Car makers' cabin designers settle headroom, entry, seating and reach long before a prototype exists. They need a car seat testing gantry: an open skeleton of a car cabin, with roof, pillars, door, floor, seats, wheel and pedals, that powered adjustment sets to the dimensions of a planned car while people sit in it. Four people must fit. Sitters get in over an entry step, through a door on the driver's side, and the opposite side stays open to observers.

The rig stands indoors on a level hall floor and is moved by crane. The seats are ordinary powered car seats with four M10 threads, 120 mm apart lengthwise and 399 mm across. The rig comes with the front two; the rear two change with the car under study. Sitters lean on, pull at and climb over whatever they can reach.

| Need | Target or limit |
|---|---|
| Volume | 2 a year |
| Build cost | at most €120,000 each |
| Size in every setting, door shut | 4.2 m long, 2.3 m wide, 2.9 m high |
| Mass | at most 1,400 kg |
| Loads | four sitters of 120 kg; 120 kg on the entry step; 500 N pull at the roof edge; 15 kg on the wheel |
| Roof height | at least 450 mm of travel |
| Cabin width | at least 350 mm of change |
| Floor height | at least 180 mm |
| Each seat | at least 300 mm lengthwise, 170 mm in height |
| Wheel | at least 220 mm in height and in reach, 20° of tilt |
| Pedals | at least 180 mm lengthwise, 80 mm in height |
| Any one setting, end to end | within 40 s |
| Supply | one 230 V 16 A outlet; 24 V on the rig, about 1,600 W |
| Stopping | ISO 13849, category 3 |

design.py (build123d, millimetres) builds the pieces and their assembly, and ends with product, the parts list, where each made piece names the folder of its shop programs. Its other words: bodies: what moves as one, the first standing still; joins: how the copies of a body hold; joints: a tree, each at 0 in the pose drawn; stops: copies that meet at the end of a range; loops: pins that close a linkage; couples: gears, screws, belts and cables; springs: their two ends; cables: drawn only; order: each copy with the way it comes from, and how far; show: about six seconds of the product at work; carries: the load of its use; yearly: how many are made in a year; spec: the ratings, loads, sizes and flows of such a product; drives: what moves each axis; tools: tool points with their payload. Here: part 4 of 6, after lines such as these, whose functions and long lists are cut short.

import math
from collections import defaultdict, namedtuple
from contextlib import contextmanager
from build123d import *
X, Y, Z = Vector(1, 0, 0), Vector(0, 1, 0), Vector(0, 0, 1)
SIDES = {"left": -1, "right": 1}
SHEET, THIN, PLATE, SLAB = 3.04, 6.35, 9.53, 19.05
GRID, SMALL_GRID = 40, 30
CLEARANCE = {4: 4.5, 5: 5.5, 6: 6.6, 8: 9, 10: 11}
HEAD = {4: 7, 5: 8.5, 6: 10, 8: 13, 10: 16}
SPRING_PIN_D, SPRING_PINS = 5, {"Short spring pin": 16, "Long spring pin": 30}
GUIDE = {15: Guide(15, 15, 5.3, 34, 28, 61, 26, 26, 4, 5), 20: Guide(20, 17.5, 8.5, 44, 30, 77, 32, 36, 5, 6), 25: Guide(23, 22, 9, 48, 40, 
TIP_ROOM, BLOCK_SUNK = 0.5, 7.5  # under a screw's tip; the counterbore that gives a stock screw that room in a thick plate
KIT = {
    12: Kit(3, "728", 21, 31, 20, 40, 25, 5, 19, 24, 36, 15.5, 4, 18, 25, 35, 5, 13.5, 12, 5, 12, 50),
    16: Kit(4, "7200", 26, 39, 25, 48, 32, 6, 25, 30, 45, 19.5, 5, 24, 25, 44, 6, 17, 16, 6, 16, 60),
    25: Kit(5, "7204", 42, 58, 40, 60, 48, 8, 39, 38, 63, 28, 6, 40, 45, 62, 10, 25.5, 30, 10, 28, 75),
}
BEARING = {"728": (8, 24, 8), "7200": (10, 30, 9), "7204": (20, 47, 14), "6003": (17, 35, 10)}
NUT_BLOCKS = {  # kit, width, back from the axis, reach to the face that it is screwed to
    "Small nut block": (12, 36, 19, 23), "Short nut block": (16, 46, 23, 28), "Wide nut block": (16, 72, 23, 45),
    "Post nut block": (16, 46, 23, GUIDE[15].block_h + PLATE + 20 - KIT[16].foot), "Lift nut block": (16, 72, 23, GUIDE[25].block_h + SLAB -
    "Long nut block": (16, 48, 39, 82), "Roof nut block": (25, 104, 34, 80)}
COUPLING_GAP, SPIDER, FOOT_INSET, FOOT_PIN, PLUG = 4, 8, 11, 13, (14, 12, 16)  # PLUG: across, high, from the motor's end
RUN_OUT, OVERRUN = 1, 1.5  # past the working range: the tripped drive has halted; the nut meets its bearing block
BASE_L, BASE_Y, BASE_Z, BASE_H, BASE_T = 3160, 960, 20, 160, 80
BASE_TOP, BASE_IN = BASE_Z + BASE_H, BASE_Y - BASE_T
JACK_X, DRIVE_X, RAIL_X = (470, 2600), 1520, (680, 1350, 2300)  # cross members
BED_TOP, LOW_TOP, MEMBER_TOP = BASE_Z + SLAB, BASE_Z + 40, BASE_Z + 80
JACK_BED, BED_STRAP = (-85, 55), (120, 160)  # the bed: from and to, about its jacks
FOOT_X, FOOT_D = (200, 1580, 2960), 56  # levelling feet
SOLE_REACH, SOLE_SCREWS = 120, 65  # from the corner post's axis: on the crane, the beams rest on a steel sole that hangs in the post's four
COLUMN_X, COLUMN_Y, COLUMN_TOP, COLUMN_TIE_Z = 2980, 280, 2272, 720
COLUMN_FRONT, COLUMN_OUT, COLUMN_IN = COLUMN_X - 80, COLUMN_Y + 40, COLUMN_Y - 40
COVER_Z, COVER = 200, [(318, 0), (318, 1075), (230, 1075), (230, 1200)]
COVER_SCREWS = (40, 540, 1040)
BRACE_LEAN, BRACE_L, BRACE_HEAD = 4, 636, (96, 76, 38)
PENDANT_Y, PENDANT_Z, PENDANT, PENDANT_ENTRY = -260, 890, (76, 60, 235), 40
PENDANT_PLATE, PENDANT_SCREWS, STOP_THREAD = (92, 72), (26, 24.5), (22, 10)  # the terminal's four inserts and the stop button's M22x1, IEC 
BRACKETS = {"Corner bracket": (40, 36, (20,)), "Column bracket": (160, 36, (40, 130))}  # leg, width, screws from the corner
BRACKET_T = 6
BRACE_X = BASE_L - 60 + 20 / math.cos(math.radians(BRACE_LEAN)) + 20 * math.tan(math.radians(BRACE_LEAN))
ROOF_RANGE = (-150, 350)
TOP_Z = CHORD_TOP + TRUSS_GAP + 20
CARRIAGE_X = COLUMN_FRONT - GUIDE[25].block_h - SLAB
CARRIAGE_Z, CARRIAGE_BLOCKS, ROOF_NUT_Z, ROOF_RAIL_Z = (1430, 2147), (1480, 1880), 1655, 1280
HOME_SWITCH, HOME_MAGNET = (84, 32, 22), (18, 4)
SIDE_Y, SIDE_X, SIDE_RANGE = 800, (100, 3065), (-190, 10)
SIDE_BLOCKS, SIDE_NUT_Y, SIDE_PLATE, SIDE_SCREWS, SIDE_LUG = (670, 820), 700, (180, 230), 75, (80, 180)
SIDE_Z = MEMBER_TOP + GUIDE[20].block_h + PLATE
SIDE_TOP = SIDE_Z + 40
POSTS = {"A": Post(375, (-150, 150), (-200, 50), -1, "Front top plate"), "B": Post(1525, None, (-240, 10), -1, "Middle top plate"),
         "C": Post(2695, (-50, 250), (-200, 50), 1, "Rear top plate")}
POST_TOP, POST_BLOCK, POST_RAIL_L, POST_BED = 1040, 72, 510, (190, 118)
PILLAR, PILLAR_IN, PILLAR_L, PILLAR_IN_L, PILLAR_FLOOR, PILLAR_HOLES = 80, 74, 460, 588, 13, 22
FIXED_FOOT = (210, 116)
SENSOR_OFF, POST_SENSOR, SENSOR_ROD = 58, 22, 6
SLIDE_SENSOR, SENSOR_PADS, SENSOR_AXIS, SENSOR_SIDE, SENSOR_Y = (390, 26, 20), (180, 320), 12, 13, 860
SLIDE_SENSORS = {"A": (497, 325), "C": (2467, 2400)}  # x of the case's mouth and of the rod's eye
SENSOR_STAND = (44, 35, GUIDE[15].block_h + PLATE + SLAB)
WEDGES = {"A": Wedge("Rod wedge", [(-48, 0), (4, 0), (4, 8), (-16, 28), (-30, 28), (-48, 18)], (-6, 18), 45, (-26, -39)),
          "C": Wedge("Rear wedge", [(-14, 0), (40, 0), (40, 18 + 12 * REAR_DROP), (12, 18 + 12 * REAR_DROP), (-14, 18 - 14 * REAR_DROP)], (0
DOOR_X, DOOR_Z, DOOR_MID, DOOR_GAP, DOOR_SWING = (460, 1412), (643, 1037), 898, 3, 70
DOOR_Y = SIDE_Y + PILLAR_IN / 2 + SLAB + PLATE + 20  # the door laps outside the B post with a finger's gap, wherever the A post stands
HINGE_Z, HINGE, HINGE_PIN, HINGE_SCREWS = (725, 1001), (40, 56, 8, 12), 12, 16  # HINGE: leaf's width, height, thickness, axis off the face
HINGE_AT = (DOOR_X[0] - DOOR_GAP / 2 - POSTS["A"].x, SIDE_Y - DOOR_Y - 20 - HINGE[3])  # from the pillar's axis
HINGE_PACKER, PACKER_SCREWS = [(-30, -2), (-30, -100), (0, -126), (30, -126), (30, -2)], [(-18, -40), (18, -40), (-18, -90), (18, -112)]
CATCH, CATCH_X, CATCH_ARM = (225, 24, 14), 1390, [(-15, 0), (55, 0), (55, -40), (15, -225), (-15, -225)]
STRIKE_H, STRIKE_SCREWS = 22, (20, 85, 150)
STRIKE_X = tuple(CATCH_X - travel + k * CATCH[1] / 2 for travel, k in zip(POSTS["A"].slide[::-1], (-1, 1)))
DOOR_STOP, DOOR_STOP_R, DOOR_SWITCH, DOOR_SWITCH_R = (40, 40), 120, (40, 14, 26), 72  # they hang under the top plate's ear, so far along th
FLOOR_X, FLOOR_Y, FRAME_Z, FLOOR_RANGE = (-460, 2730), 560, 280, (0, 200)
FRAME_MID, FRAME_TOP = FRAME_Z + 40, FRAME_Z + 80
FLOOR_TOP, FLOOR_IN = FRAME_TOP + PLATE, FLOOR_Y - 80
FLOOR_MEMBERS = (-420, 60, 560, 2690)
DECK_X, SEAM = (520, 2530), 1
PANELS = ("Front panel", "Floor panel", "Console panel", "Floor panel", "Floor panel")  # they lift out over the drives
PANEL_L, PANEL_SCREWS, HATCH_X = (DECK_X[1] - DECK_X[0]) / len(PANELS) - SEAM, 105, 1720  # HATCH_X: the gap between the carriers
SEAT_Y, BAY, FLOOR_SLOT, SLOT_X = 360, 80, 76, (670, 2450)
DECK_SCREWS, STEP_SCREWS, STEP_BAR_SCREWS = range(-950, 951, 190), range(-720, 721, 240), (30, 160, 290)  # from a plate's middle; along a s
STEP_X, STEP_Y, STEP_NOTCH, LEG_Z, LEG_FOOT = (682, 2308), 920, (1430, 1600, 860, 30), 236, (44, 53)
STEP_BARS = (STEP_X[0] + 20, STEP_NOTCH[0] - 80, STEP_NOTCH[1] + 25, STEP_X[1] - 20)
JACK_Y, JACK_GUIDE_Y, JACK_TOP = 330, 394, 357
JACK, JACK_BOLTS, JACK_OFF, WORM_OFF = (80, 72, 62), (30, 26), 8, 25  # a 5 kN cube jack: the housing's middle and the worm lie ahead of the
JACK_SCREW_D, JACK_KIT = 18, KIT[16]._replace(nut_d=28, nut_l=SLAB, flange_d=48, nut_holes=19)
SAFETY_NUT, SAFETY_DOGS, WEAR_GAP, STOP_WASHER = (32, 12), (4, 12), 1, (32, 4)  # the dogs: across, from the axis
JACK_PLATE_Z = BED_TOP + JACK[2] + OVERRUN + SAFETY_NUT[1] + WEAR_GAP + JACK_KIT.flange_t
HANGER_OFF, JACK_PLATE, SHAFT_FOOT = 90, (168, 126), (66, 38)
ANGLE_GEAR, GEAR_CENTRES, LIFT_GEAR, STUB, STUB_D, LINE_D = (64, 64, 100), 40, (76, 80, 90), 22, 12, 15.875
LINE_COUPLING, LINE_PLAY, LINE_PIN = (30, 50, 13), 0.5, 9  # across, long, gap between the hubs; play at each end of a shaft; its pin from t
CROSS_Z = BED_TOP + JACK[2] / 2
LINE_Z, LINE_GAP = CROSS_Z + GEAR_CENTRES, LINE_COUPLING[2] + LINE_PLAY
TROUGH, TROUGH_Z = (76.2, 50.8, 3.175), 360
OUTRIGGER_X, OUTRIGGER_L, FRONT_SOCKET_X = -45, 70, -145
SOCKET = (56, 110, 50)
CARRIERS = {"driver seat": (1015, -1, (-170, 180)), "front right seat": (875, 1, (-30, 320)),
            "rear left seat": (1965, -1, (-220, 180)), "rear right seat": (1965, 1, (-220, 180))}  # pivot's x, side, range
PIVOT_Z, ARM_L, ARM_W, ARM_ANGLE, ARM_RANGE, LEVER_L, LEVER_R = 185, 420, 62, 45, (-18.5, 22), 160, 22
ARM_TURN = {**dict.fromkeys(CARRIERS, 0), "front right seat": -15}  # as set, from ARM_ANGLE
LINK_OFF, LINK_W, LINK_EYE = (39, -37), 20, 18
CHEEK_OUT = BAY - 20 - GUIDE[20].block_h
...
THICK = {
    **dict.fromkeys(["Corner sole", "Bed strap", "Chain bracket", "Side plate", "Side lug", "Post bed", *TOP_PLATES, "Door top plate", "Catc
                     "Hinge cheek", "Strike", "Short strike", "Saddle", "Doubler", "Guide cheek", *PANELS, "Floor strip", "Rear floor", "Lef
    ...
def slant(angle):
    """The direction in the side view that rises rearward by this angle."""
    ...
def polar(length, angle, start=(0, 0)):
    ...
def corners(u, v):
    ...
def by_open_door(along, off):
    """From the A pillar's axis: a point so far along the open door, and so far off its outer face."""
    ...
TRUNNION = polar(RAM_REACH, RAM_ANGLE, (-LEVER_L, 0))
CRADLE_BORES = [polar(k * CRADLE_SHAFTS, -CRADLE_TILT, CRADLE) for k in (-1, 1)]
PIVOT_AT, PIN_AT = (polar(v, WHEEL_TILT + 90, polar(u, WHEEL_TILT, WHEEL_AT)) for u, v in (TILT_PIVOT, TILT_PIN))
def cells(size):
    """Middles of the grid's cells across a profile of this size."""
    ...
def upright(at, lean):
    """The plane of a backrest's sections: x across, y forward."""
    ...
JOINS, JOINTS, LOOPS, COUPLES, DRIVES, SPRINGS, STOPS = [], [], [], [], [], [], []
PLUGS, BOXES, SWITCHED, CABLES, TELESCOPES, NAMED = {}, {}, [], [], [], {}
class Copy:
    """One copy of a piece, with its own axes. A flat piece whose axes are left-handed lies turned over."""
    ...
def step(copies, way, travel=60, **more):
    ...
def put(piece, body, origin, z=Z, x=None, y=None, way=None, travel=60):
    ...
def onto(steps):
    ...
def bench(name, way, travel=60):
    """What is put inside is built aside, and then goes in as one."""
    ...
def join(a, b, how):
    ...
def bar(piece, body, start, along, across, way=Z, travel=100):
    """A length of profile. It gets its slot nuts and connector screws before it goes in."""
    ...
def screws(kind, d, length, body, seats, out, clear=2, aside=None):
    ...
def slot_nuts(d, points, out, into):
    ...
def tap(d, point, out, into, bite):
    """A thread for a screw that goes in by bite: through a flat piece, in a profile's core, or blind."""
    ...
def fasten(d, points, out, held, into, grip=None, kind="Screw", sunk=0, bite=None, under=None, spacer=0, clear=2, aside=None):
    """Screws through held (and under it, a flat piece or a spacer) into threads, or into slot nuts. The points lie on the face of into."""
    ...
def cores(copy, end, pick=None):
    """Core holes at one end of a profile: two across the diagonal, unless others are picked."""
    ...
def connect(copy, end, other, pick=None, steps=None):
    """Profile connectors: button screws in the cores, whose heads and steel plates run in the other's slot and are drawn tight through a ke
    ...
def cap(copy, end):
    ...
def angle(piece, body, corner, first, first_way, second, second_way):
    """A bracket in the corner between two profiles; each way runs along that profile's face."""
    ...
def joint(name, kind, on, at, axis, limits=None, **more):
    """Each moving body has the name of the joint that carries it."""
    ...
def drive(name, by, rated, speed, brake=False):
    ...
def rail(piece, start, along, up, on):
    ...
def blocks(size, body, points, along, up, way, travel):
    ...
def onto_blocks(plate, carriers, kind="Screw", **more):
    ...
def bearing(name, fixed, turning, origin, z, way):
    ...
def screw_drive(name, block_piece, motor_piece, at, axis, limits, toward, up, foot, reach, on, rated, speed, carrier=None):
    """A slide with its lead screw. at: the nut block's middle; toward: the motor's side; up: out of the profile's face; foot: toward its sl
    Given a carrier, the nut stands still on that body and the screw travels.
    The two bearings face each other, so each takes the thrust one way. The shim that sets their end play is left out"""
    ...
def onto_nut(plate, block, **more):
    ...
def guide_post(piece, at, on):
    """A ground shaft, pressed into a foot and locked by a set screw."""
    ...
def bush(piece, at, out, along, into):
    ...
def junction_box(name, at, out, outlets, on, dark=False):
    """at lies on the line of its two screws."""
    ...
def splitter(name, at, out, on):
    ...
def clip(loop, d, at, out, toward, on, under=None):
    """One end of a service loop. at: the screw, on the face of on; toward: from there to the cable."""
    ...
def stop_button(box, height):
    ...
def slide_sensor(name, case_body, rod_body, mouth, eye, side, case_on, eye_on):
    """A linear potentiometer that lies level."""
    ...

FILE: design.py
def lay_base():
    mid = BASE_Z + BASE_H / 2
    beams = {s: bar("Base beam", "base", (BASE_T, s * (BASE_Y - 40), mid), X, Y) for s in (-1, 1)}
    members = {}
    for x in sorted((DRIVE_X, *RAIL_X), reverse=True):
        piece = "Rail member" if x in RAIL_X else "Low member"
        members[x] = bar(piece, "base", (x, -BASE_IN, BASE_Z + BARS[piece][1] / 2), Y, X, -X, x)
    with bench("portal", X, 250):
        members[COLUMN_X] = sill = bar("Base end", "base", (COLUMN_X, -BASE_IN, BASE_Z + 40), Y, Z)
        columns = {s: bar("Column", "base", (COLUMN_X, s * COLUMN_Y, MEMBER_TOP), Z, X, Y * s, 700) for s in (-1, 1)}
        with bench("portal ties", Z, COLUMN_TOP - COLUMN_TIE_Z + 60) as tied:
            ties = [bar("Column tie", "base", (COLUMN_X, -COLUMN_IN, COLUMN_TIE_Z), Y, X)]
            spine = bar("Column spine", "base", (COLUMN_X + 40, KIT[25].foot, COLUMN_TIE_Z + 40), Z, X, Y, 250)
            ties.append(bar("Column tie", "base", (COLUMN_X, -COLUMN_IN, COLUMN_TOP - 40), Y, X, -Y, 250))
        for end, (s, column) in enumerate(columns.items()):
            connect(column, 0, sill, corners(60, 20))
            connect(spine, end, ties[end])
            for tie in ties:
                connect(tie, end, column, corners(60, 20), tied)
            sill.open_end = Y * s
            for u in (-60, 60):
                angle("Column bracket", "base", (COLUMN_X + u, s * COLUMN_OUT, MEMBER_TOP), sill, Y * s, column, Z)
        sill.open_end = None
    ends = []
    for end, x in enumerate((40, BASE_L - 40)):
        posts = [bar("Corner post", "base", (x, s * (BASE_Y - 40), BASE_Z), Z, X, Z, BASE_H) for s in beams]
        ends.append(bar("Base end", "base", (x, -BASE_IN, mid), Y, X, Z, BASE_H))
        for k, (post, beam) in enumerate(zip(posts, beams.values())):
            connect(beam, end, post, corners(20, 20)[:2])
            connect(ends[-1], k, post, corners(20, 20)[2:])
            top = put("Corner cap", "base", post.at(w=post.length))
            fasten(8, cores(post, 1, corners(20, 20)), Z, top, post, kind="Flush screw")
            tap(16, top.at(w=SLAB), Z, top, SLAB)
            put("Lifting eye", "base", top.at(w=SLAB), Z, X, travel=30)
            legs = [(X * (1 - 2 * end), beam), (Y * (1 - 2 * k), ends[-1])]
            sole = put("Corner sole", "base", post.origin, -Z, legs[end == k][0])
            fasten(8, cores(post, 0, corners(20, 20)), -Z, sole, post, kind="Flush screw")
            for along, into in legs:
                fasten(8, [post.origin + along * SOLE_SCREWS + along.cross(Z) * v for v in cells(BASE_T)], -Z, sole, into, kind="Flush screw")
    for end, (s, beam) in enumerate(beams.items()):
        for member in members.values():
            connect(member, end, beam, corners(20, 60) + corners(20, 20) if member is sill else None)
        angle("Column bracket", "base", (COLUMN_FRONT, s * BASE_IN, MEMBER_TOP - 20), beam, -X, sill, Y * -s)
    stands = [(beam, (x, s * (BASE_Y - 60), BASE_Z)) for s, beam in beams.items() for x in FOOT_X]
    stands += [(sill, (COLUMN_X - 60, s * SEAT_Y, BASE_Z)) for s in beams]
    for on, at in stands:
        slot_nuts(8, [at], -Z, on)
        with onto(on.steps):
            put("Levelling foot", "base", at, way=-Z, travel=15)
    for x in JACK_X:
        straps = {s: put("Bed strap", "base", (x + sum(JACK_BED) / 2, s * BASE_IN, BASE_Z), -Z, X * -s) for s in beams}
        for s, strap in straps.items():
            fasten(8, strap.points([(u, v + BASE_T / 2) for u, v in corners(40, 20)]), -Z, strap, beams[s], kind="Flush screw")
        members[x] = bed = put("Jack bed", "base", (x, 0, BASE_Z), travel=BASE_H)
        for s, strap in straps.items():
            fasten(8, strap.points([(u, v - BASE_T / 2) for u, v in corners(40, 20)]), -Z, strap, bed, kind="Flush screw")
            tap(8, bed.at(0, s * JACK_Y), -Z, bed, SLAB)
            put("Levelling foot", "base", bed.at(0, s * JACK_Y), way=-Z, travel=15)
    for end, s in CHAINS:
        chain = put("Energy chain", "base", (ends[end].origin.X + 20, s * CHAIN_Y, BASE_TOP), Z, Y * s)
        fasten(5, [chain.at(k * CHAIN_LINK[0]) for k in (1, 2)], Z, chain, ends[end], CHAIN_WALL, "Button screw")
        NAMED["chain", end, s] = chain
    clip("front", TRUNK, (GRID / 2, in_chain(0, -1)[1].Y + TRUNK / 2 + CLIP_REACH, BASE_TOP), Z, -Y, ends[0])
    for d, slot in zip(CLIPS, (20, -20)):
        clip("roof", d, (COLUMN_X + slot, COLUMN_IN, LOOP_CLIP_Z["roof"]), -Y, -X, columns[1])
    for s, column in columns.items():
        rail("Column rail", (COLUMN_FRONT, s * (COLUMN_Y - 20), ROOF_RAIL_Z), Z, -X, column)
        cap(column, 1)
    magnet = put("Home magnet", "base", (COLUMN_FRONT + 20, -COLUMN_OUT, TOP_Z), -Y)
    fasten(4, [magnet.origin], -Y, magnet, columns[-1], HOME_MAGNET[1], "Flush screw")
    reach = NUT_BLOCKS["Roof nut block"][3]
    NAMED["roof nut"] = screw_drive("roof", "Roof nut block", "Brake gearmotor", (CARRIAGE_X + SLAB + reach, 0, ROOF_NUT_Z), Z, ROOF_RANGE, -Z, -X, Y, -X, spine, 2500, 15)
    cover = put("Column cover", "base", (COLUMN_FRONT, 0, COVER_Z), -X, -Y)
    for s, column in columns.items():
        fasten(6, [(COLUMN_FRONT, s * (COLUMN_Y + 20), COVER_Z + v) for v in COVER_SCREWS], -X, cover, column, kind="Button screw")
    for d, slot in zip(CLIPS, (1, -1)):
        clip("floor", d, (COLUMN_FRONT, 20 * slot - COLUMN_Y, LOOP_CLIP_Z["floor"]), -X, Y * slot, columns[-1], cover)
    junction_box("base", (COLUMN_X + 80, 0, COLUMN_TIE_Z + 20), X, -Z, ties[0])
    lean = slant(90 + BRACE_LEAN)
    for s, column in columns.items():
        brace = bar("Brace", "base", (BRACE_X, s * (COLUMN_OUT + 20), BASE_TOP), lean, slant(BRACE_LEAN))
        foot = put("Corner bracket", "base", (BASE_L - 60, s * (COLUMN_OUT + 40), BASE_TOP), Z, Y * s)
        rise = BRACKETS["Corner bracket"][2][0]
        fasten(8, [foot.at(rise)], Z, foot, ends[1], BRACKET_T, "Button screw")
        fasten(8, [foot.at(w=rise)], Y * s, foot, brace, BRACKET_T, "Button screw")
        head = put("Brace head", "base", brace.at(40 - BRACE_HEAD[0] / 2, -20 * s, BRACE_L), Y * s, brace.x, lean, lean)
        fasten(8, cores(brace, 1, [(20, 0)]), lean, head, brace, BRACE_HEAD[1])
        fasten(8, [(COLUMN_X + 60, s * COLUMN_OUT, head.origin.Z + v) for v in (18, 54)], Y * s, head, column, sunk=9)
    post = bar("Pendant post", "base", (BASE_L + 40, PENDANT_Y, BASE_Z), Z, X, X)
    for s, z in ((-1, BASE_TOP - 20), (1, BASE_Z + 60)):
        angle("Corner bracket", "base", (BASE_L, PENDANT_Y + 20 * s, z), ends[1], Y * s, post, X)
    with onto(post.steps):
        cap(post, 0)
    shelf = put("Pendant plate", "base", post.at(w=post.length))
    fasten(8, cores(post, 1), Z, shelf, post, kind="Flush screw")
    pendant = put("Pendant", "base", shelf.at(w=THIN))
    fasten(4, pendant.points(corners(*PENDANT_SCREWS)), -Z, shelf, pendant)
    stop_button(pendant, PENDANT[2])
    PLUGS["pendant"] = ("base", pendant.at(0, PENDANT[1] / 2, 20), Y)
    socket = put("Power socket", "base", (BASE_L, 0, mid + 20), X, Z)
    fasten(5, socket.points([(0, -47), (0, 47)]), X, socket, ends[1], 6)
    PLUGS["supply"] = ("base", socket.at(SOCKET[0] / 2 - 5, 0, 28), Z)
    return members


def lay_post(name, letter, s, foot):
    """A lifting pillar with its potentiometer and top plate, on a foot plate."""
    post = POSTS[letter]
    bottom, top = foot.at(w=SLAB), Vector(post.x, s * SIDE_Y, POST_TOP)
    case, ram = step([Copy("Pillar case", foot.body, bottom), Copy("Pillar ram", name, top)], Z)
    fasten(8, case.points(corners(PILLAR_HOLES, PILLAR_HOLES)), -Z, foot, case, kind="Flush screw", bite=PILLAR_FLOOR + 1)
    off = X * post.sensor * SENSOR_OFF
    sensor, _, slider = step([Copy("Post sensor", foot.body, bottom + off), Copy("Sensor gland", foot.body, bottom + off + Z * (PILLAR_L - 14)),
                              Copy("Post sensor rod", name, top + off)], Z)
    fasten(6, [sensor.origin], -Z, foot, sensor, kind="Flush screw")
    with bench(f"{name} top", Z):
        plate = put({"left A post": "Door top plate", "left B post": "Catch top plate"}.get(name, post.plate), name, top)
        NAMED[f"{name} ball"] = (plate, plate.at(w=PLATE), Z)
        if shape := WEDGES.get(letter):
            wedge = put(shape.piece, name, plate.at(0, SLAB / 2, PLATE), -Y, X, way=Z)
            fasten(5, plate.points([(u, 0) for u in shape.screws], PLATE), -Z, plate, wedge, kind="Flush screw", bite=7)
            NAMED[f"{name} ball"] = (wedge, wedge.at(*shape.seat, SLAB / 2), slant(shape.angle))
    fasten(8, ram.points(corners(PILLAR_HOLES, PILLAR_HOLES)), Z, plate, ram, kind="Flush screw")
    fasten(5, [slider.origin], Z, plate, slider, kind="Flush screw")
    joint(name, "slide", foot.body, top, Z, post.lift)
    drive(name, [case, ram], 1000, 12, True)
    PLUGS[name] = (foot.body, case.at(0, -s * PILLAR / 2, 20), Y * -s)
    PLUGS[f"{name} sensor"] = (foot.body, sensor.at(0, -s * POST_SENSOR / 2, 20), Y * -s)
    NAMED[name] = (ram, plate)


def lay_side(side, s, members):
    frame, out, inward = f"{side} side", Y * s, Y * -s
    plates = []
    for x in RAIL_X:
        rail("Side rail", (x + 20, s * (BASE_IN - 2), MEMBER_TOP), inward, Z, members[x])
        carriers = blocks(20, frame, [(x + 20, s * y, MEMBER_TOP) for y in SIDE_BLOCKS], Y, Z, inward, 450)
        plates.append(put("Side plate", frame, (x + 20, s * SIDE_Y, SIDE_Z - PLATE), Z, X * s))
        onto_blocks(plates[-1], carriers, "Flush screw")
    x = DRIVE_X + 20 - KIT[16].foot
    nut = screw_drive(frame, "Wide nut block", "Gearmotor 60 W", (x, s * SIDE_NUT_Y, LOW_TOP + KIT[16].half_h), out, SIDE_RANGE, inward, Z, X, Z, members[DRIVE_X], 1000, 15)
    beam = bar("Side beam", frame, (SIDE_X[0], s * SIDE_Y, SIDE_Z + 20), X, Y)
    with onto(beam.steps):
        lug = put("Side lug", frame, (x, s * SIDE_Y, SIDE_Z - PLATE), Z, X * s, way=-Z)
        fasten(8, lug.points(corners(24, 40)[:2], PLATE), -Z, lug, beam, kind="Button screw")
    for plate in plates:
        fasten(8, plate.points(corners(SIDE_SCREWS, 40), PLATE), -Z, plate, beam)
    onto_nut(lug, nut)
    junction_box(frame, (SIDE_BOX_X, s * SIDE_Y, SIDE_TOP), Z, inward, beam, dark=True)
    for letter, post in POSTS.items():
        name, slide, at = f"{side} {letter} post", f"{side} {letter} slide", Vector(post.x, s * SIDE_Y, SIDE_TOP)
        if not post.slide:
            with bench(name, Z):
                foot = put("Fixed foot", frame, at, Z, X)
                lay_post(name, letter, s, foot)
            fasten(8, foot.points(corners(FIXED_FOOT[0] / 2 - 14, 40)), Z, foot, beam)
            continue
        toward, carriers = X if letter == "A" else -X, []
        for slot in (at + out * GRID, at + inward * GRID):
            rail("Post rail", slot + X * (sum(post.slide) - POST_RAIL_L) / 2, X, Z, beam)
            carriers += blocks(15, slide, [slot + X * u for u in (-POST_BLOCK, POST_BLOCK)], X, Z, toward, 400)
        bed = put("Post bed", slide, at + Z * GUIDE[15].block_h, Z, X)
        nut = screw_drive(slide, "Post nut block", "Gearmotor 60 W", at + inward * (60 + KIT[16].half_h) + Z * (KIT[16].foot - 20), X, post.slide, toward, inward, -Z, Z, beam, 1000, 15)
        with bench(name, Z):
            foot = put("Post foot", slide, bed.at(w=PLATE), Z, X * -s)
            lay_post(name, letter, s, foot)
        onto_blocks(foot, carriers, sunk=BLOCK_SUNK + TIP_ROOM, under=bed)
        onto_nut(foot, nut)
        mouth, eye = (Vector(x, s * SENSOR_Y, SIDE_TOP + SENSOR_STAND[2] + SENSOR_AXIS) for x in SLIDE_SENSORS[letter])
        stands = []
        for x in [mouth.X + z for z in SENSOR_PADS] if letter == "A" else [eye.X]:
            stands.append(put("Sensor stand", frame, (x - 10 * s, s * (SENSOR_Y - 12), SIDE_TOP), Z, X * s))
            fasten(8, [(x - 20 * s, s * (SIDE_Y + 40), SIDE_TOP)], Z, stands[-1], beam, SENSOR_STAND[2], sunk=23)
        if letter == "A":
            slide_sensor(slide, frame, slide, mouth, eye, inward, stands, foot)
        else:
            slide_sensor(slide, slide, frame, mouth, eye, inward, [foot, foot], stands[0])
    for x in CABLE_ARM_X:
        arm = put("Cable arm", frame, (x, s * SIDE_Y, SIDE_TOP), Z, inward)
        fasten(8, [arm.at(), arm.at(GRID)], Z, arm, beam)
    with onto(beam.steps):
        NAMED[f"{frame} chain"] = mount = put("Chain bracket", frame, beam.at(w=beam.length), X, Y)
        fasten(8, cores(beam, 1), X, mount, beam, kind="Flush screw")


def lay_door():
    post, y = "left A post", -DOOR_Y
    ram, top = NAMED[post]
    packer = put("Hinge packer", post, top.at(0, -PILLAR_IN / 2), -Y, X)
    cheek = put("Hinge cheek", post, packer.at(w=SLAB), -Y, X)
    fasten(6, packer.points(PACKER_SCREWS), -Y, cheek, ram, kind="Button screw", under=packer)
    hanger = bar("Hinge bar", post, (DOOR_X[0] - DOOR_GAP - 20, y, POST_TOP), -Z, X, -Y)
    fasten(8, cores(hanger, 0), Z, top, hanger, kind="Flush screw")
    fasten(8, [hanger.at(w=w) + Y * 20 for w in (18, 65, 112)], Y, cheek, hanger, kind="Button screw", clear=2 * PILLAR)
    shoe = put("Hinge shoe", post, (POSTS["A"].x, -SIDE_Y, DOOR_Z[0] - THICK["Hinge shoe"]), Z, X, way=-Y, travel=80)
    fasten(8, cores(hanger, 1), -Z, shoe, hanger, kind="Button screw")
    arm = put("Catch arm", "left B post", (CATCH_X, y + 20 + PLATE + CATCH[2] + SLAB, POST_TOP), -Y, X)
    fasten(6, [arm.at(u, 0, SLAB / 2) for u in (-5, 20, 45)], Z, NAMED[arm.body][1], arm, kind="Flush screw")
    catch = put("Magnetic catch", arm.body, arm.at(0, -CATCH[0] / 2, SLAB), -Y, Z)
    fasten(4, catch.points([(-80, 0), (70, 0)]), -Y, catch, arm, CATCH[2], sunk=6)
    with bench("door", -Y) as door_steps:
        middle = bar("Door middle bar", "door", (DOOR_X[0] + 40, y, DOOR_MID), X, Y)
        uprights = [bar("Door upright", "door", (x, y, DOOR_Z[0] + 40), Z, X, Z, 250) for x in (DOOR_X[0] + 20, DOOR_X[1] - 20)]
        before_bars, end_connectors = len(door_steps), []
        bars = [bar("Door bar", "door", (DOOR_X[0], y, z), X, Y, X, 960) for z in (DOOR_Z[0] + 20, DOOR_Z[1] - 20)]
        for end, upright_bar in enumerate(uprights):
            connect(middle, end, upright_bar)
            for k, level in enumerate(bars):
                connect(upright_bar, k, level, steps=end_connectors)
        door_steps[before_bars:before_bars] = end_connectors
        for level in bars:
            cap(level, 1)
        for piece, level in (("Short strike", bars[0]), ("Short strike", middle), ("Strike", bars[1])):
            strike = put(piece, "door", (STRIKE_X[0], y + 20, level.origin.Z), Y, X)
            fasten(6, strike.points([(u, 0) for u in STRIKE_SCREWS[:3 if piece == "Strike" else 2]]), Y, strike, level, kind="Flush screw")
    for z in HINGE_Z:
        at = top.at(*HINGE_AT, z - POST_TOP)
        leaves = step([Copy("Fixed leaf", post, at, Z, X), Copy("Door leaf", "door", at, Z, X)], -Y)
        for leaf, way, on in zip(leaves, (-1, 1), (hanger, uprights[0])):
            for spot in (leaf.at(way * (20 + DOOR_GAP / 2), HINGE[3], k * HINGE_SCREWS) for k in (-1, 1)):
                fasten(8, [spot], -Y, leaf, bars[1] if way > 0 and spot.Z > DOOR_Z[1] - 40 else on, HINGE[2], "Flush screw")
    stop = put("Door stop", post, top.at(*by_open_door(DOOR_STOP_R, DOOR_STOP[0] / 2)), -Z)
    fasten(10, [stop.origin], Z, top, stop, kind="Flush screw")
    NAMED["door switch"] = switch = put("Door switch", post, top.at(*by_open_door(DOOR_SWITCH_R, DOOR_SWITCH[1] / 2 + 2)), -Z, Vector(polar(1, -DOOR_SWING)))
    fasten(4, switch.points([(-14, 0), (14, 0)]), -Z, switch, top, DOOR_SWITCH[2])
    STOPS.extend([{"joint": "door", "at": 0, "between": [strike.name, catch.name]}, {"joint": "door", "at": DOOR_SWING, "between": [bars[1].name, stop.name]}])
    joint("door", "hinge", post, at, -Z, (0, DOOR_SWING), holds_by=[leaf.name for leaf in leaves])


def lay_floor_lift(members):
    """One brake motor turns four screw jacks through a line shaft and two angle gears."""
    def link_up(piece, body, stub_end, along, first):
        """Each shaft end fills its own hub, and the spider lies between them."""
        across, length, spider = LINE_COUPLING
        hub_l = (length - spider) / 2
        hub = put("Line coupling", body, stub_end - along * hub_l, along, Z, travel=STUB)
        shaft = put(piece, body, stub_end + along * LINE_GAP, along, Z, way=[along * STUB, Z * 100])
        far = put("Line coupling", body, shaft.at(w=LINE_SHAFTS[piece] + LINE_GAP + hub_l), -along, Z, way=along, travel=STUB)
        join(hub, first, "clamp")
        for sleeve in (hub, far):
            pin = put("Long spring pin", body, sleeve.at(-across / 2, 0, length - LINE_PIN), travel=across + 2)
            join(sleeve, shaft, "clamp")
            for pinned in (sleeve, shaft):
                pinned.hole("clear", SPRING_PIN_D, across, pin.at(w=across), Z)
                join(pin, pinned, "press")
        return far

    at = Vector(DRIVE_X, 0, LINE_Z)
    motor, output = step([Copy("Lift motor", "base", (DRIVE_X, 0, LOW_TOP), Z, X), Copy("Lift motor shaft", "line shaft", at, X)], Z)
    fasten(6, motor.points(corners(20, 30)), Z, motor, members[DRIVE_X], LIFT_GEAR[2], sunk=LIFT_GEAR[2] - 20)
    PLUGS["floor"] = ("base", motor.at(35 + PLUG[1], -200, 52), X)
    joint("floor", "slide", "base", (DRIVE_X, 0, FRAME_MID), Z, (FLOOR_RANGE[0] - RUN_OUT, FLOOR_RANGE[1] + RUN_OUT))
    joint("line shaft", "hinge", "base", at, X)
    drive("floor", [motor, output], 14000, 10, True)
    nuts = {}
    for end, x, along in zip(("front", "rear"), JACK_X, (-X, X)):
        hub = link_up(f"{end.title()} line shaft", "line shaft", at + along * (LIFT_GEAR[0] / 2 + STUB), along, output)
        cross, centre, bed = f"{end} cross shaft", Vector(x - WORM_OFF, 0, CROSS_Z), members[x]
        box, pinion, wheel = step([Copy("Angle gear housing", "base", (centre.X, 0, BED_TOP), Z, -along), Copy("Angle gear input", "line shaft", centre + Z * GEAR_CENTRES, -along),
                                   Copy("Angle gear output", cross, centre, Y)], [along * STUB, Z * 100])
        fasten(6, box.points(corners(22, 22)), Z, box, bed, ANGLE_GEAR[2])
        join(hub, pinion, "clamp")
        joint(cross, "hinge", "base", centre, Y)
        for side, s in SIDES.items():
            hub = link_up("Cross shaft", cross, centre + Y * s * (ANGLE_GEAR[1] / 2 + STUB), Y * s, wheel)
            jack, foot = f"{end} {side} jack", Vector(x, s * JACK_Y, BED_TOP)
            nuts[x, s] = nut = Copy("Jack nut", "floor", (x, s * JACK_Y, JACK_PLATE_Z), -Z, X)
            case, worm, spindle, *_ = step([Copy("Jack housing", "base", foot, Z, X), Copy("Jack worm", cross, centre + Y * s * JACK_Y, Y * -s), Copy("Jack screw", jack, foot),
                                            nut, Copy("Safety nut", "floor", nut.at(w=JACK_KIT.flange_t), -Z, X)], [Y * s * STUB, Z * 100])
            for k in (-1, 1):
                nut.hole("clear", SAFETY_DOGS[0], JACK_KIT.flange_t, nut.at(0, k * SAFETY_DOGS[1], JACK_KIT.flange_t), -Z)
            fasten(6, case.points([(u - JACK_OFF, v) for u, v in corners(*JACK_BOLTS)]), Z, case, bed, JACK[2])
            join(hub, worm, "clamp")
            joint(jack, "hinge", "base", foot, Z)
            COUPLES.append({"follows": jack, "drive": "floor", "ratio": -360 / JACK_KIT.lead, "between": [spindle.name, nut.name], "unit": True})
            NAMED[nut] = shaft = guide_post("Floor guide shaft", (x, s * JACK_GUIDE_Y, BED_TOP), bed)
            fasten(8, [shaft.origin], -Z, bed, shaft, kind="Flush screw")
        COUPLES.append({"follows": cross, "drive": jack, "ratio": 4, "between": [worm.name, spindle.name], "unit": True})
    COUPLES.append({"follows": "line shaft", "drive": cross, "ratio": 1, "between": [pinion.name, wheel.name], "unit": True})
    for piece, start, sides, carriers in (("Front cable tray", TRAY_X[0], (1,), RAIL_X[:2]), ("Rear cable tray", TRAY_X[1], (-1, 1), RAIL_X[2:] * 2)):
        for s in sides:  # a rear tray's end slides under the column cover and rests on the sill
            tray = put(piece, "base", (start, s * TRAY_Y, MEMBER_TOP), X, Y, way=[Z * 60, -X * 150, Z * 300])
            for x, slot in zip(carriers, (-20, 20)):
                fasten(6, [(x + slot, s * (TRAY_Y + 25), MEMBER_TOP)], Z, tray, members[x], TRAY[2], "Button screw")
    return nuts


def lay_carrier(name, x, s):
    """A trolley under the floor, a parallelogram that rises through the slot, and the cradle that shifts across on its head."""
    trolley, arm, tie, head, cradle, case, ram = (f"{name} {part}" for part in ("slide", "lift", "link", "head", "shift", "actuator", "ram"))
    pivot = Vector(x, s * SEAT_Y, PIVOT_Z)
    flat_at = lambda p: X * p[0] + Z * p[1]
    up, off = slant(ARM_ANGLE + ARM_TURN[name]), flat_at(LINK_OFF)
    top, lever, trunnion = pivot + up * ARM_L, pivot - slant(ARM_TURN[name]) * LEVER_L, pivot + flat_at(TRUNNION)
    push = (trunnion - lever).normalized()

    def bushed(piece, body, start, eyes):
        with bench(body, Y * s if body == tie else -push):
            copy = put(piece, body, start + Y * SLAB / 2, -Y, up)
            for k in (-1, 1):
                for liner in step([Copy("Pivot bush", body, eye + Y * k * SLAB / 2, Y * -k) for eye in eyes], Y * k, 12):
                    join(liner, copy, "press")

    def pin(body, eyes):
        pins = step([Copy("Pivot pin", body, eye - Y * CHEEK_OUT, Y) for eye in eyes], -Y, 70)
        for clip, held in zip(step([Copy("Circlip", body, eye + Y * (PIN_GRIP - CHEEK_OUT), Y) for eye in eyes], Y, 8), pins):
            join(clip, held, "snap")

    def cheek(piece, k):
        copy = put(piece, trolley, pivot + Y * k * CHEEK_IN, Y * k, X, Z)
        join(put("Trunnion bush", trolley, copy.at(*TRUNNION), copy.z, travel=12), copy, "press")
        onto_blocks(copy, blocks(20, trolley, [(x + u, s * SEAT_Y + k * (BAY - 20), FRAME_Z + 20) for u in TROLLEY_BLOCKS], X, Y * -k, Y * k, 20), "Button screw")
        return copy

    inner = cheek("Drive cheek", -s)
    spacer = put("Trolley spacer", trolley, inner.at(*TROLLEY_SPACER), Y * s)
    fasten(8, [spacer.origin], inner.z, inner, spacer, bite=12)
    actuator, motor, ram_rod = step([Copy("Seat actuator", case, trunnion, -Y, push), Copy("Seat actuator motor", case, trunnion, -Y, push),
                                     Copy("Seat actuator rod", ram, lever, -Y, push)], Y * s)
    bushed("Lift arm", arm, pivot, [pivot, top, lever])
    bushed("Lift link", tie, pivot + off, [pivot + off, top + off])
    with bench(f"{name} cheek", Y * s):
        outer = cheek("Trolley cheek", s)
    fasten(8, [outer.at(*TROLLEY_SPACER)], outer.z, outer, spacer, bite=12)
    pin(trolley, [pivot, pivot + off])
    pin(ram, [lever])
    along, normal, centre = slant(-CRADLE_TILT), slant(90 - CRADLE_TILT), top + flat_at(CRADLE)
    with bench(head, up, 80):
        far = put("Head cheek", head, top + Y * CHEEK_OUT, -Y, X)
        shifter, shift_rod = step([Copy("Shift actuator", head, centre + Y * CHEEK_OUT, Y, along), Copy("Shift rod", cradle, centre + Y * CRADLE_Y, Y)], Y, SHIFT_MOTOR + 2)
        fasten(5, [shifter.at(k * SHIFT_FLANGE[0]) for k in (-1, 1)], Y, shifter, far, SHIFT_FLANGE[1])
        near = put("Head cheek", head, top - Y * CHEEK_IN, -Y, X, travel=SHIFT_MOTOR)
        for at in CRADLE_BORES:
            sleeve = bush("Cradle plain bush", near.at(*at, PLATE), -Y, along, near)
            for plate in (near, far):
                join(sleeve, plate, "press")
    pin(head, [top, top + off])
    shafts = step([Copy("Cradle shaft", cradle, top + flat_at(at) - Y * CRADLE_Y, Y) for at in CRADLE_BORES], -Y, 320)
    beams = [put("Carrier beam", cradle, centre + Y * k * CRADLE_Y, Y * k, along, normal) for k in (-1, 1)]
    for end, beam in enumerate(beams):
        for shaft in shafts:
            fasten(10, [shaft.at(w=2 * end * CRADLE_Y)], beam.z, beam, shaft)
    fasten(6, [shift_rod.origin], Y, beams[1], shift_rod)
    joint(arm, "hinge", trolley, pivot, -Y, [end - ARM_TURN[name] for end in ARM_RANGE])
    # Link, head, actuator and ram list no range: the arm leads them, and the ram uses 91 of its 100
    joint(tie, "hinge", trolley, pivot + off, -Y)
    joint(head, "hinge", arm, top, Y)
    joint(case, "hinge", trolley, trunnion, -Y)
    joint(ram, "slide", case, trunnion, -push)
    joint(cradle, "slide", head, centre, Y, CRADLE_RANGE)
    LOOPS.extend([{"between": [tie, head], "at": top + off, "axis": Y}, {"between": [ram, arm], "at": lever, "axis": Y}])
    drive(arm, [actuator, ram_rod], 900, 2.5, True)
    drive(cradle, [shifter, shift_rod], 1000, 10)
    PLUGS[arm] = (case, actuator.at(-10, 35), slant(RAM_ANGLE + 125))
    PLUGS[cradle] = (head, shifter.at(*polar(SHIFT_RAM[0] / 2 + PLUG[1], SHIFT_PLUG), 22), slant(-SHIFT_PLUG - CRADLE_TILT))
    NAMED[name], NAMED[case] = (centre, beams), actuator
    return inner

def lay_floor(jack_nuts):
    body = "floor"
    nose, front, middle, rear = FLOOR_MEMBERS
    member = lambda x, way, travel, piece="Floor member": bar(piece, body, (x, -FLOOR_IN, FRAME_MID), Y, X, way, travel)
    with bench("floor", Z, 1000) as frame_steps:
        members = {middle: member(middle, Z, 100)}
        slot_beams, drive_cheeks = {}, {}
        for s, k in ((1, 1), (1, -1), (-1, 1), (-1, -1)):
            y = s * SEAT_Y + k * BAY
            slot_beams[s, k] = beam = bar("Slot beam", body, (middle + 40, y, FRAME_MID), X, Y, -Y, y + FLOOR_Y)
            with onto(beam.steps):
                rail("Seat rail", ((middle + rear - RAILS["Seat rail"][1]) / 2 - 40, y - 20 * k, FRAME_Z + 20), X, Y * -k, beam)
        for x in CABLE_HANGER_X:
            hanger = put("Cable hanger", body, (x, 0, FRAME_Z), X, Y, travel=230)
            for s in SIDES.values():
                fasten(6, [hanger.at(s * (SEAT_Y - BAY - 20), 60, SLAB / 2)], Y * -s, hanger, slot_beams[s, -s], 10)
        for name, (x, s, _) in CARRIERS.items():
            with bench(f"{name} carrier", X, rear + 200 - x):
                drive_cheeks[name] = lay_carrier(name, x, s)
        for name, (x, s, limits) in CARRIERS.items():
            at = (x + TROLLEY_NUT, s * (SEAT_Y - BAY - KIT[16].foot), FRAME_Z - KIT[16].half_h)
            nut = screw_drive(f"{name} slide", "Long nut block", "Gearmotor 150 W", at, X, limits, X, -Z, Y * s, Y * s, slot_beams[s, -s], 3000, 15)
            _, _, back, reach = NUT_BLOCKS[nut.piece]  # bolted from the middle, where a panel lifts out
            fasten(6, [nut.at(reach, k * TROLLEY_BOLTS, w) for k in (-1, 1) for w in TROLLEY_ROWS], -nut.x, nut, drive_cheeks[name], back + reach)
        members[rear] = member(rear, Y, 1000)
        pedal_beams = [bar("Pedal beam", body, (front + 40, k * BAY - SEAT_Y, FRAME_MID), X, Y, -Y, 300) for k in (1, -1)]
        members[front] = member(front, Y, 300)
        NAMED["steering post"] = post = bar("Steering post", body, (front, STEER_POST_Y, FRAME_TOP), Z, X, Y, FLOOR_Y)
        connect(post, 0, members[front], corners(20, 20))
        for k in (-1, 1):
            members[front].open_end = Y * k
            angle("Column bracket", body, post.at(-20, 40 * k), members[front], Y * k, post, Z)
        sill = bar("Steering sill", body, (nose + 40, RISER_POST_Y, FRAME_MID), X, Y, -Y, FLOOR_Y)
        NAMED["riser post"] = post = bar("Steering post", body, (RISER_POST_X, RISER_POST_Y, FRAME_TOP), Z, X, -X, 200)
        connect(post, 0, sill, corners(20, 20))
        for k in (1, -1):
            for v in cells(sill.w):
                angle("Corner bracket", body, post.at(40 * k, v), sill, X * k, post, Z)
            sill.open_end = -X
        members[nose] = member(nose, -Y, 2 * FLOOR_IN, "Nose member")
        for end, x in enumerate((nose, front)):
            connect(sill, end, members[x], corners(20, 20))
        for beam, ends in [*((b, (middle, rear)) for b in slot_beams.values()), *((b, (front, middle)) for b in pedal_beams)]:
            for end, x in enumerate(ends):
                connect(beam, end, members[x])
        jack_plates = {}
        for (x, s), nut in jack_nuts.items():
            y = s * (JACK_Y + JACK_GUIDE_Y) / 2
            hanger = bar("Hanger", body, (x + HANGER_OFF, y, FRAME_Z), -Z, X, Y * s, 220)
            connect(hanger, 0, members[x + HANGER_OFF], corners(20, 20))
            NAMED["hanger", x, s] = hanger
            jack_plates[nut] = plate = put("Jack plate", body, (x, y, nut.origin.Z), Z, X, Y * s, -Z)
            fasten(8, cores(hanger, 1, corners(20, 20)), -Z, plate, hanger)
            bush("Short ball bush", (x, s * JACK_GUIDE_Y, nut.origin.Z + SLAB), Z, X, plate)
        before_beams, end_connectors = len(frame_steps), []  # these shut the members' slots, so they go in last
        beams = {s: bar("Floor beam", body, (FLOOR_X[0], s * (FLOOR_IN + 40), FRAME_MID), X, Y, -X, FLOOR_X[1] - FLOOR_X[0]) for s in (-1, 1)}
        outrigger = bar("Outrigger", body, (OUTRIGGER_X, -FLOOR_Y, FRAME_MID), -Y, X, X, FLOOR_X[1] + 60 - OUTRIGGER_X)
        connect(outrigger, 0, beams[-1])
        cap(outrigger, 1)
        for end, beam in enumerate(beams.values()):
            for cross in members.values():
                connect(cross, end, beam, corners(20, 20), end_connectors)
        frame_steps[before_beams:before_beams] = end_connectors
        step_frames = {}
        for s, beam in beams.items():
            step_bar = lambda x: bar("Step bar", body, (x, s * FLOOR_Y, FRAME_MID), Y * s, X, X, FLOOR_X[1] + 40 - x)
            bars = [step_bar(x) for x in STEP_BARS[:-1]]
            edge = bar("Step beam", body, (STEP_X[0] + 40, s * (STEP_Y - 20), FRAME_MID), X, Y, X, 1560)
            bars.append(step_bar(STEP_BARS[-1]))
            for cross in bars:
                connect(cross, 0, beam)
            for cross in bars[1:-1]:
                connect(cross, 1, edge)
            for k in (0, 1):
                leg = bar("Step leg", body, (STEP_BARS[-k], s * (STEP_Y - 20), LEG_Z), Z, X if s < 0 else -X, -Z, 90)
                connect(edge, k, leg)
                connect(bars[-k], 1, leg)
                tap(8, leg.origin, -Z, leg, 12)
                put("Step foot", body, leg.origin, way=-Z)
            step_frames[s] = (bars, edge)
        for beam in beams.values():
            cap(beam, 0)
            cap(beam, 1)
        junction_box("floor", (rear + 40, 0, FRAME_Z + 20), X, -Z, members[rear], dark=True)
        splitter("floor", (rear + 40, -SEAT_Y + BAY, FRAME_Z + 20), X, members[rear])
        clip("floor", TRUNK, (rear + 40, FLOOR_CLIP_Y, FRAME_Z + 20), X, Y, members[rear])
        hanger = NAMED["hanger", JACK_X[1], -1]
        clip("floor", SIGNAL, (rear + 40, hanger.origin.Y + 20, HANGER_CLIP_Z), X, Y, hanger)
    for nut, plate in jack_plates.items():
        fasten(5, nut.points([(-JACK_KIT.nut_holes, 0), (JACK_KIT.nut_holes, 0)]), Z, plate, nut, bite=JACK_KIT.flange_t)
        washer = put("Stop washer", "base", NAMED[nut].at(w=SHAFTS["Floor guide shaft"][1]))  # the ball bush meets it just past the working range
        fasten(6, [washer.origin], Z, washer, NAMED[nut], STOP_WASHER[1], "Flush screw")
    along = lambda x, y, spots: [(x + u, y, FRAME_TOP) for u in spots]
    deck = lambda plate, points, into: fasten(6, points, Z, plate, into, kind="Flush screw")
    for k, piece in enumerate(PANELS):
        x = DECK_X[0] + PANEL_L / 2 + k * (PANEL_L + SEAM)
        NAMED[piece] = panel = put(piece, body, (x, 0, FRAME_TOP), way=[Z * 12, X * (HATCH_X - x), Z * 300] if k else Z)
        for s in beams:
            deck(panel, along(x, s * (SEAT_Y - BAY), (-PANEL_SCREWS, PANEL_SCREWS)), slot_beams[s, -s])
    tail, deck_mid = put("Rear floor", body, (DECK_X[1], 0, FRAME_TOP)), (sum(DECK_X) - SEAM) / 2
    deck(tail, [(rear + 20, y, FRAME_TOP) for y in (-SEAT_Y, 0, SEAT_Y)], members[rear])
    for side, s in SIDES.items():
        deck(tail, along(DECK_X[1], s * (FLOOR_Y - 20), (20, 150)), beams[s])
        strip = put("Floor strip", body, (deck_mid, s * (FLOOR_Y + SEAT_Y + FLOOR_SLOT / 2) / 2, FRAME_TOP), Z, X * s, travel=20)
        deck(strip, along(deck_mid, s * (SEAT_Y + BAY), DECK_SCREWS[1::4]), slot_beams[s, s])
        deck(strip, along(deck_mid, s * (FLOOR_Y - 20), DECK_SCREWS), beams[s])
        tread = put(f"{side.title()} step", body, (0, 0, FRAME_TOP), way=Y * s, travel=400)
        bars, edge = step_frames[s]
        deck(tread, along(sum(STEP_X) / 2, s * (STEP_Y - 20), STEP_SCREWS), edge)
        for cross in bars:
            deck(tread, [cross.at(w=w) + Z * 40 for w in STEP_BAR_SCREWS], cross)
    trough = put("Cable trough", body, (nose - 20 - TROUGH[0] / 2 + 14, FLOOR_Y, TROUGH_Z), -Y, X, way=Z)
    fasten(6, [(nose - 20, y, FRAME_TOP) for y in (40 - FLOOR_IN, 0, FLOOR_IN - 40)], Z, trough, members[nose], TROUGH[2], "Button screw")
    socket = put("Power socket", body, (FRONT_SOCKET_X, -FLOOR_Y, FRAME_Z + 20), -Y, Z)
    fasten(5, socket.points([(0, -47), (0, 47)]), -Y, socket, beams[-1], 6)
    NAMED["front socket"] = socket
    return members, beams, pedal_beams


def lay_console():
    """With its knobs slack the selector slides and tilts."""
    with bench("console", Z):
        post = bar("Console post", "floor", (CONSOLE_X, 0, FLOOR_TOP + PLATE), Z, X)
        foot = put("Console foot", "floor", (CONSOLE_X, 0, FLOOR_TOP), Z, X, way=-Z)
        fasten(8, cores(post, 0), -Z, foot, post, kind="Flush screw")
        arm = bar("Console arm", "floor", (CONSOLE_TIP, 0, CONSOLE_Z), X, Y, -X, 90)
        connect(post, 1, arm)
        cap(arm, 1)
        angle("Corner bracket", "floor", (CONSOLE_X - 40, 0, CONSOLE_Z - 20), arm, -X, post, -Z)
        cheeks = [put("Console cheek", "floor", (CONSOLE_TIP, 20 * k, CONSOLE_Z), Y * k, X, Z) for k in (-1, 1)]
        for at, into in zip(CONSOLE_KNOBS[::-1], (arm, None)):
            into = into or put("Selector", "floor", cheeks[0].at(*at, -20), Z, X)
            for cheek in cheeks:
                cheek.hole("clear", CLEARANCE[8], PLATE, cheek.at(*at, PLATE), cheek.z)
                if into is arm:
                    slot_nuts(8, [cheek.at(*at)], cheek.z, arm)
                else:
                    tap(8, cheek.at(*at), cheek.z, into, 20 - PLATE)
                put("Clamp knob", "floor", cheek.at(*at, PLATE), cheek.z, travel=22)
    fasten(6, foot.points(corners(CONSOLE_FOOT[0] / 2 - 12, CONSOLE_FOOT[1] / 2 - 12)), Z, foot, NAMED["Console panel"])
    NAMED["stop box"] = box = put("Stop box", "floor", (STOP_BOX_X, 0, CONSOLE_Z + 20))
    fasten(5, box.points([(k * (STOP_BOX[0] / 2 - 9), 0) for k in (-1, 1)]), Z, box, arm, STOP_BOX[2], sunk=20)
    stop_button(box, STOP_BOX[2])
    NAMED["gland"] = inlet_gland = put("Cable gland", "floor", foot.at(CONSOLE_FOOT[0] / 2 + 20))
    NAMED["Console panel"].hole("fine", GLAND_THREAD[0], PLATE, inlet_gland.origin, Z)


def lay_seats():
    d, length, bite = SEAT_STUD
    for name, raised in HEADREST_UP.items():
        (centre, beams), body, s = NAMED[name], f"{name} shift", CARRIERS[name][1]
        rest, normal = upright(HEADREST_AT, HEADREST_LEAN), slant(90 - CRADLE_TILT)
        spots = [(beam, beam.at(u, BEAM_TOP, SLAB / 2)) for beam in beams for u in (-SEAT_STUDS, SEAT_STUDS)]
        with bench(name, [normal * 100, X * 200, Z * 600]):
            seat, *_ = step([Copy("Seat", body, centre, Z, X), Copy("Headrest", body, centre + rest.origin + rest.z_dir * raised, rest.z_dir, Y),
                             Copy("Seat panel", body, centre + Y * s * (SHELL_Y[1] + 4), Z, X), Copy("Seat switches", body, centre + Y * s * (SHELL_Y[1] + SWITCHES_PROUD - 3), Z, X),
                             Copy("Belt buckle", body, centre + Vector(BUCKLE_AT[0], -s * (SHELL_Y[1] + 3), BUCKLE_AT[1]), slant(90 + BUCKLE_LEAN), slant(BUCKLE_LEAN))], Z)
            step([Copy("Seat stud", body, point + normal * bite, normal) for _, point in spots], -normal, bite + 2)
        for beam, point in spots:
            seat.hole("tap", d, bite + 3, point, -normal)
            beam.hole("clear", CLEARANCE[d], BEAM_DEPTH, point, normal)
            put("Seat nut", body, point - normal * BEAM_DEPTH, -normal, Y, way=[normal * (bite + BEAM_DEPTH - length - 2), beam.z * 140])


def lay_pedals(members, pedal_beams):
    slide, lift, y = "pedal slide", "pedal lift", -SEAT_Y
    carriers = []
    for beam in pedal_beams:
        rail("Pedal rail", (PEDAL_RAIL_X, beam.origin.Y, FRAME_TOP), X, Z, beam)
        carriers += blocks(15, slide, [(x, beam.origin.Y, FRAME_TOP) for x in PEDAL_BLOCKS], X, Z, -X, 260)
    with bench("pedal carriage", Z):
        carriage = put("Pedal carriage", slide, (sum(PEDAL_BLOCKS) / 2, y, FRAME_TOP + GUIDE[15].block_h), Z, X)
        post = bar("Pedal post", slide, (PEDAL_POST_X, y, carriage.origin.Z + PLATE), Z, X)
        fasten(8, cores(post, 0), -Z, carriage, post, kind="Flush screw")
        cap(post, 1)
    onto_blocks(carriage, carriers)
    carriers = []
    for v in cells(post.h):
        rail("Pedal lift rail", post.at(20, v, 3), Z, X, post)
        carriers += blocks(15, lift, [(PEDAL_POST_X + 20, y + v, z) for z in PEDAL_LIFT_BLOCKS], Z, X, Z, 250)
    joint(slide, "slide", "floor", carriage.origin, X, PEDAL_X_RANGE)
    nut = screw_drive(lift, "Small nut block", "Brake gearmotor 30 W", (PEDAL_POST_X + KIT[12].foot, y + 40 + KIT[12].half_h, PEDAL_NUT_Z), Z, PEDAL_Z_RANGE, Z, Y, -X, X, post, 500, 15)
    plate = put("Pedal slide", lift, (TOE_BACK_X - PLATE - SLAB, y, PEDAL_NUT_Z), X, Y)
    onto_blocks(plate, carriers, sunk=BLOCK_SUNK)
    onto_nut(plate, nut, kind="Flush screw")
    gussets = []
    with bench("toe frame", X):
        back = put("Toe back", lift, (TOE_BACK_X - PLATE, y, TOE_BACK_Z[0]), X, Y)
        for v in (SLAB - TOE[1] / 2, TOE[1] / 2):
            gussets.append(put("Toe gusset", lift, (TOE_BACK_X, y + v, TOE_BACK_Z[0]), -Y, X, way=X))
            fasten(6, [gussets[-1].at(0, v, SLAB / 2) for v in (25, 125)], -X, back, gussets[-1])
    fasten(8, plate.points([(-50, -50), (-50, 44), (0, -5)], SLAB), X, back, plate, kind="Button screw")
    up, normal = slant(180 - TOE_ANGLE), slant(90 - TOE_ANGLE)
    with bench("toe plate", normal, 80):
        NAMED["toe plate"] = toe = put("Toe plate", lift, (TOE_AT[0], y, TOE_AT[1]), normal, up)
        for name, v in PEDALS.items():
            at = toe.at(PEDAL_HINGE[0], -v, PEDAL_HINGE[1])
            case = Copy("Pedal housing", lift, at, normal, up)
            seats = [case.at(PEDAL_SPRING[0], 0, w) for w in PEDAL_SPRING[1:3]]
            _, _, spring = step([case, Copy("Pedal", name, at, normal, up), Copy("Pedal spring", lift, seats[0], normal)], -normal)
            fasten(5, case.points([(u, k * 43) for u in (0, 110) for k in (-1, 1)], -PEDAL_HINGE[1]), normal, toe, case, kind="Flush screw")
            joint(name, "hinge", lift, at, -Y, (0, PEDAL_SWING))
            SPRINGS.append({"copy": spring.name, "from": [lift, seats[0]], "to": [name, seats[1]]})
    for gusset in gussets:
        fasten(6, [toe.at(u, y + SLAB / 2 - gusset.origin.Y) for u in TOE_SCREWS], normal, toe, gusset, kind="Flush screw")
    NAMED["pedal post"] = post


def lay_wheel(beam):
    """The two arms, the head that tilts between them, its link and actuator, and the wheel."""
    slide, y = beam.body, -SEAT_Y
    spot = lambda p, v=0: Vector(p[0], y + v, p[1])
    axis, up, half = slant(WHEEL_TILT), slant(WHEEL_TILT + 90), WHEEL_HEAD[4] / 2
    ram, yoke = step([Copy("Tilt actuator", slide, (STEER_BEAM_X[1], y, YOKE_AT[1]), X, Y), Copy("Tilt yoke", "tilt ram", spot(YOKE_AT), X, Y)], X)
    fasten(8, ram.points([(-20, -40), (20, -40)]), X, ram, beam, 10)
    for k in (-1, 1):
        arm = put("Steering arm", slide, spot(PIVOT_AT, 40 * k), Y * k, X, Z)
        fasten(8, [(x, y + 40 * k, STEER_BEAM_Z + v) for x in ARM_SCREWS for v in (-20, 20)], Y * k, arm, beam)
    front, rear = (spot(WHEEL_AT) + axis * u for u in WHEEL_HEAD[:2])
    with bench("wheel head", axis, 80):
        head = put("Wheel head", "steering tilt", front, axis, up)
        rings = [bearing("6003", head.body, "wheel", head.at(w=WHEEL_SEAT), -axis, -axis)]
        put("Bearing sleeve", head.body, head.at(w=BEARING["6003"][2]), axis, way=-axis, travel=WHEEL_SEAT)
        rings.append(bearing("6003", head.body, "wheel", front, axis, -axis))
        shaft = put("Wheel shaft", "wheel", rear, -axis, way=axis, travel=120)
        for outer, inner in rings:
            join(outer, head, "press")
            join(inner, shaft, "press")
        unit, hub = step([Copy("Spring unit", head.body, front, -axis, up), Copy("Spring unit hub", "wheel", front, -axis, up)], -axis, 25)
        join(hub, shaft, "clamp")
        fasten(4, unit.points([(0, -29), (0, 29)]), -axis, unit, head, 3)
        sensor = put("Tilt sensor", head.body, head.at(WHEEL_HEAD[3], 0, 55), up, axis)
        fasten(4, sensor.points([(0, -27), (0, 27)]), up, sensor, head, 5)
        lock = WHEEL_LOCK + 2 * math.degrees(math.asin(HEAD[LOCK_SCREW] / 2 / LOCK_R))
        seats = head.points([polar(LOCK_R, k * lock) for k in (-1, 1)], (rear - front).length)
        for seat in seats:
            tap(LOCK_SCREW, seat, axis, head, 10)
        locks = screws("Screw", LOCK_SCREW, 10, head.body, seats, axis)
        wheel = put("Steering wheel", "wheel", spot(WHEEL_AT), axis, up)
        STOPS.extend({"joint": "wheel", "at": k * WHEEL_LOCK, "between": [wheel.name, screw_head.name]} for k, screw_head in zip((-1, 1), locks))
        join(wheel, shaft, "clamp")
    link_way = (spot(PIN_AT) - spot(YOKE_AT)).normalized()
    pivots = ((PIVOT_AT, -1, head), (PIVOT_AT, 1, head), (PIN_AT, -1, head), (YOKE_AT, -1, yoke))
    for at, k, into in pivots:
        put("Thrust washer", into.body, spot(at, k * half), Y * k, way=up if at is PIVOT_AT else None)
    put("Tilt link", "tilt link", spot(YOKE_AT, -40), -Y, link_way)
    for at, k, into in pivots:
        tap(10, spot(at, k * half), Y * k, into, SHOULDER[2])
        put("Shoulder screw", into.body, spot(at, k * half), Y * k, travel=30)
    joint("steering tilt", "hinge", slide, spot(PIVOT_AT), -Y, TILT_RANGE)
    # Ram and link list no range: the head leads them, and the ram uses 42 of its 45
    joint("tilt ram", "slide", slide, spot(YOKE_AT), X)
    joint("tilt link", "hinge", "tilt ram", spot(YOKE_AT, -45), -Y)
    # The spring unit keeps no setting: it turns the wheel back to straight ahead
    joint("wheel", "hinge", "steering tilt", rear, axis, (-WHEEL_LOCK, WHEEL_LOCK), holds_by=[unit.name, hub.name])
    LOOPS.append({"between": ["tilt link", "steering tilt"], "at": spot(PIN_AT, -45), "axis": Y})
    drive("steering tilt", [ram, yoke], 150, 3, True)
    PLUGS["steering tilt"] = (slide, ram.at(TILT_RAM[1] / 2, 0, 40), Y)
    PLUGS["tilt sensor"] = (head.body, sensor.at(-TILT_SENSOR[1] / 2, 0, TILT_SENSOR[0] / 2), -axis)
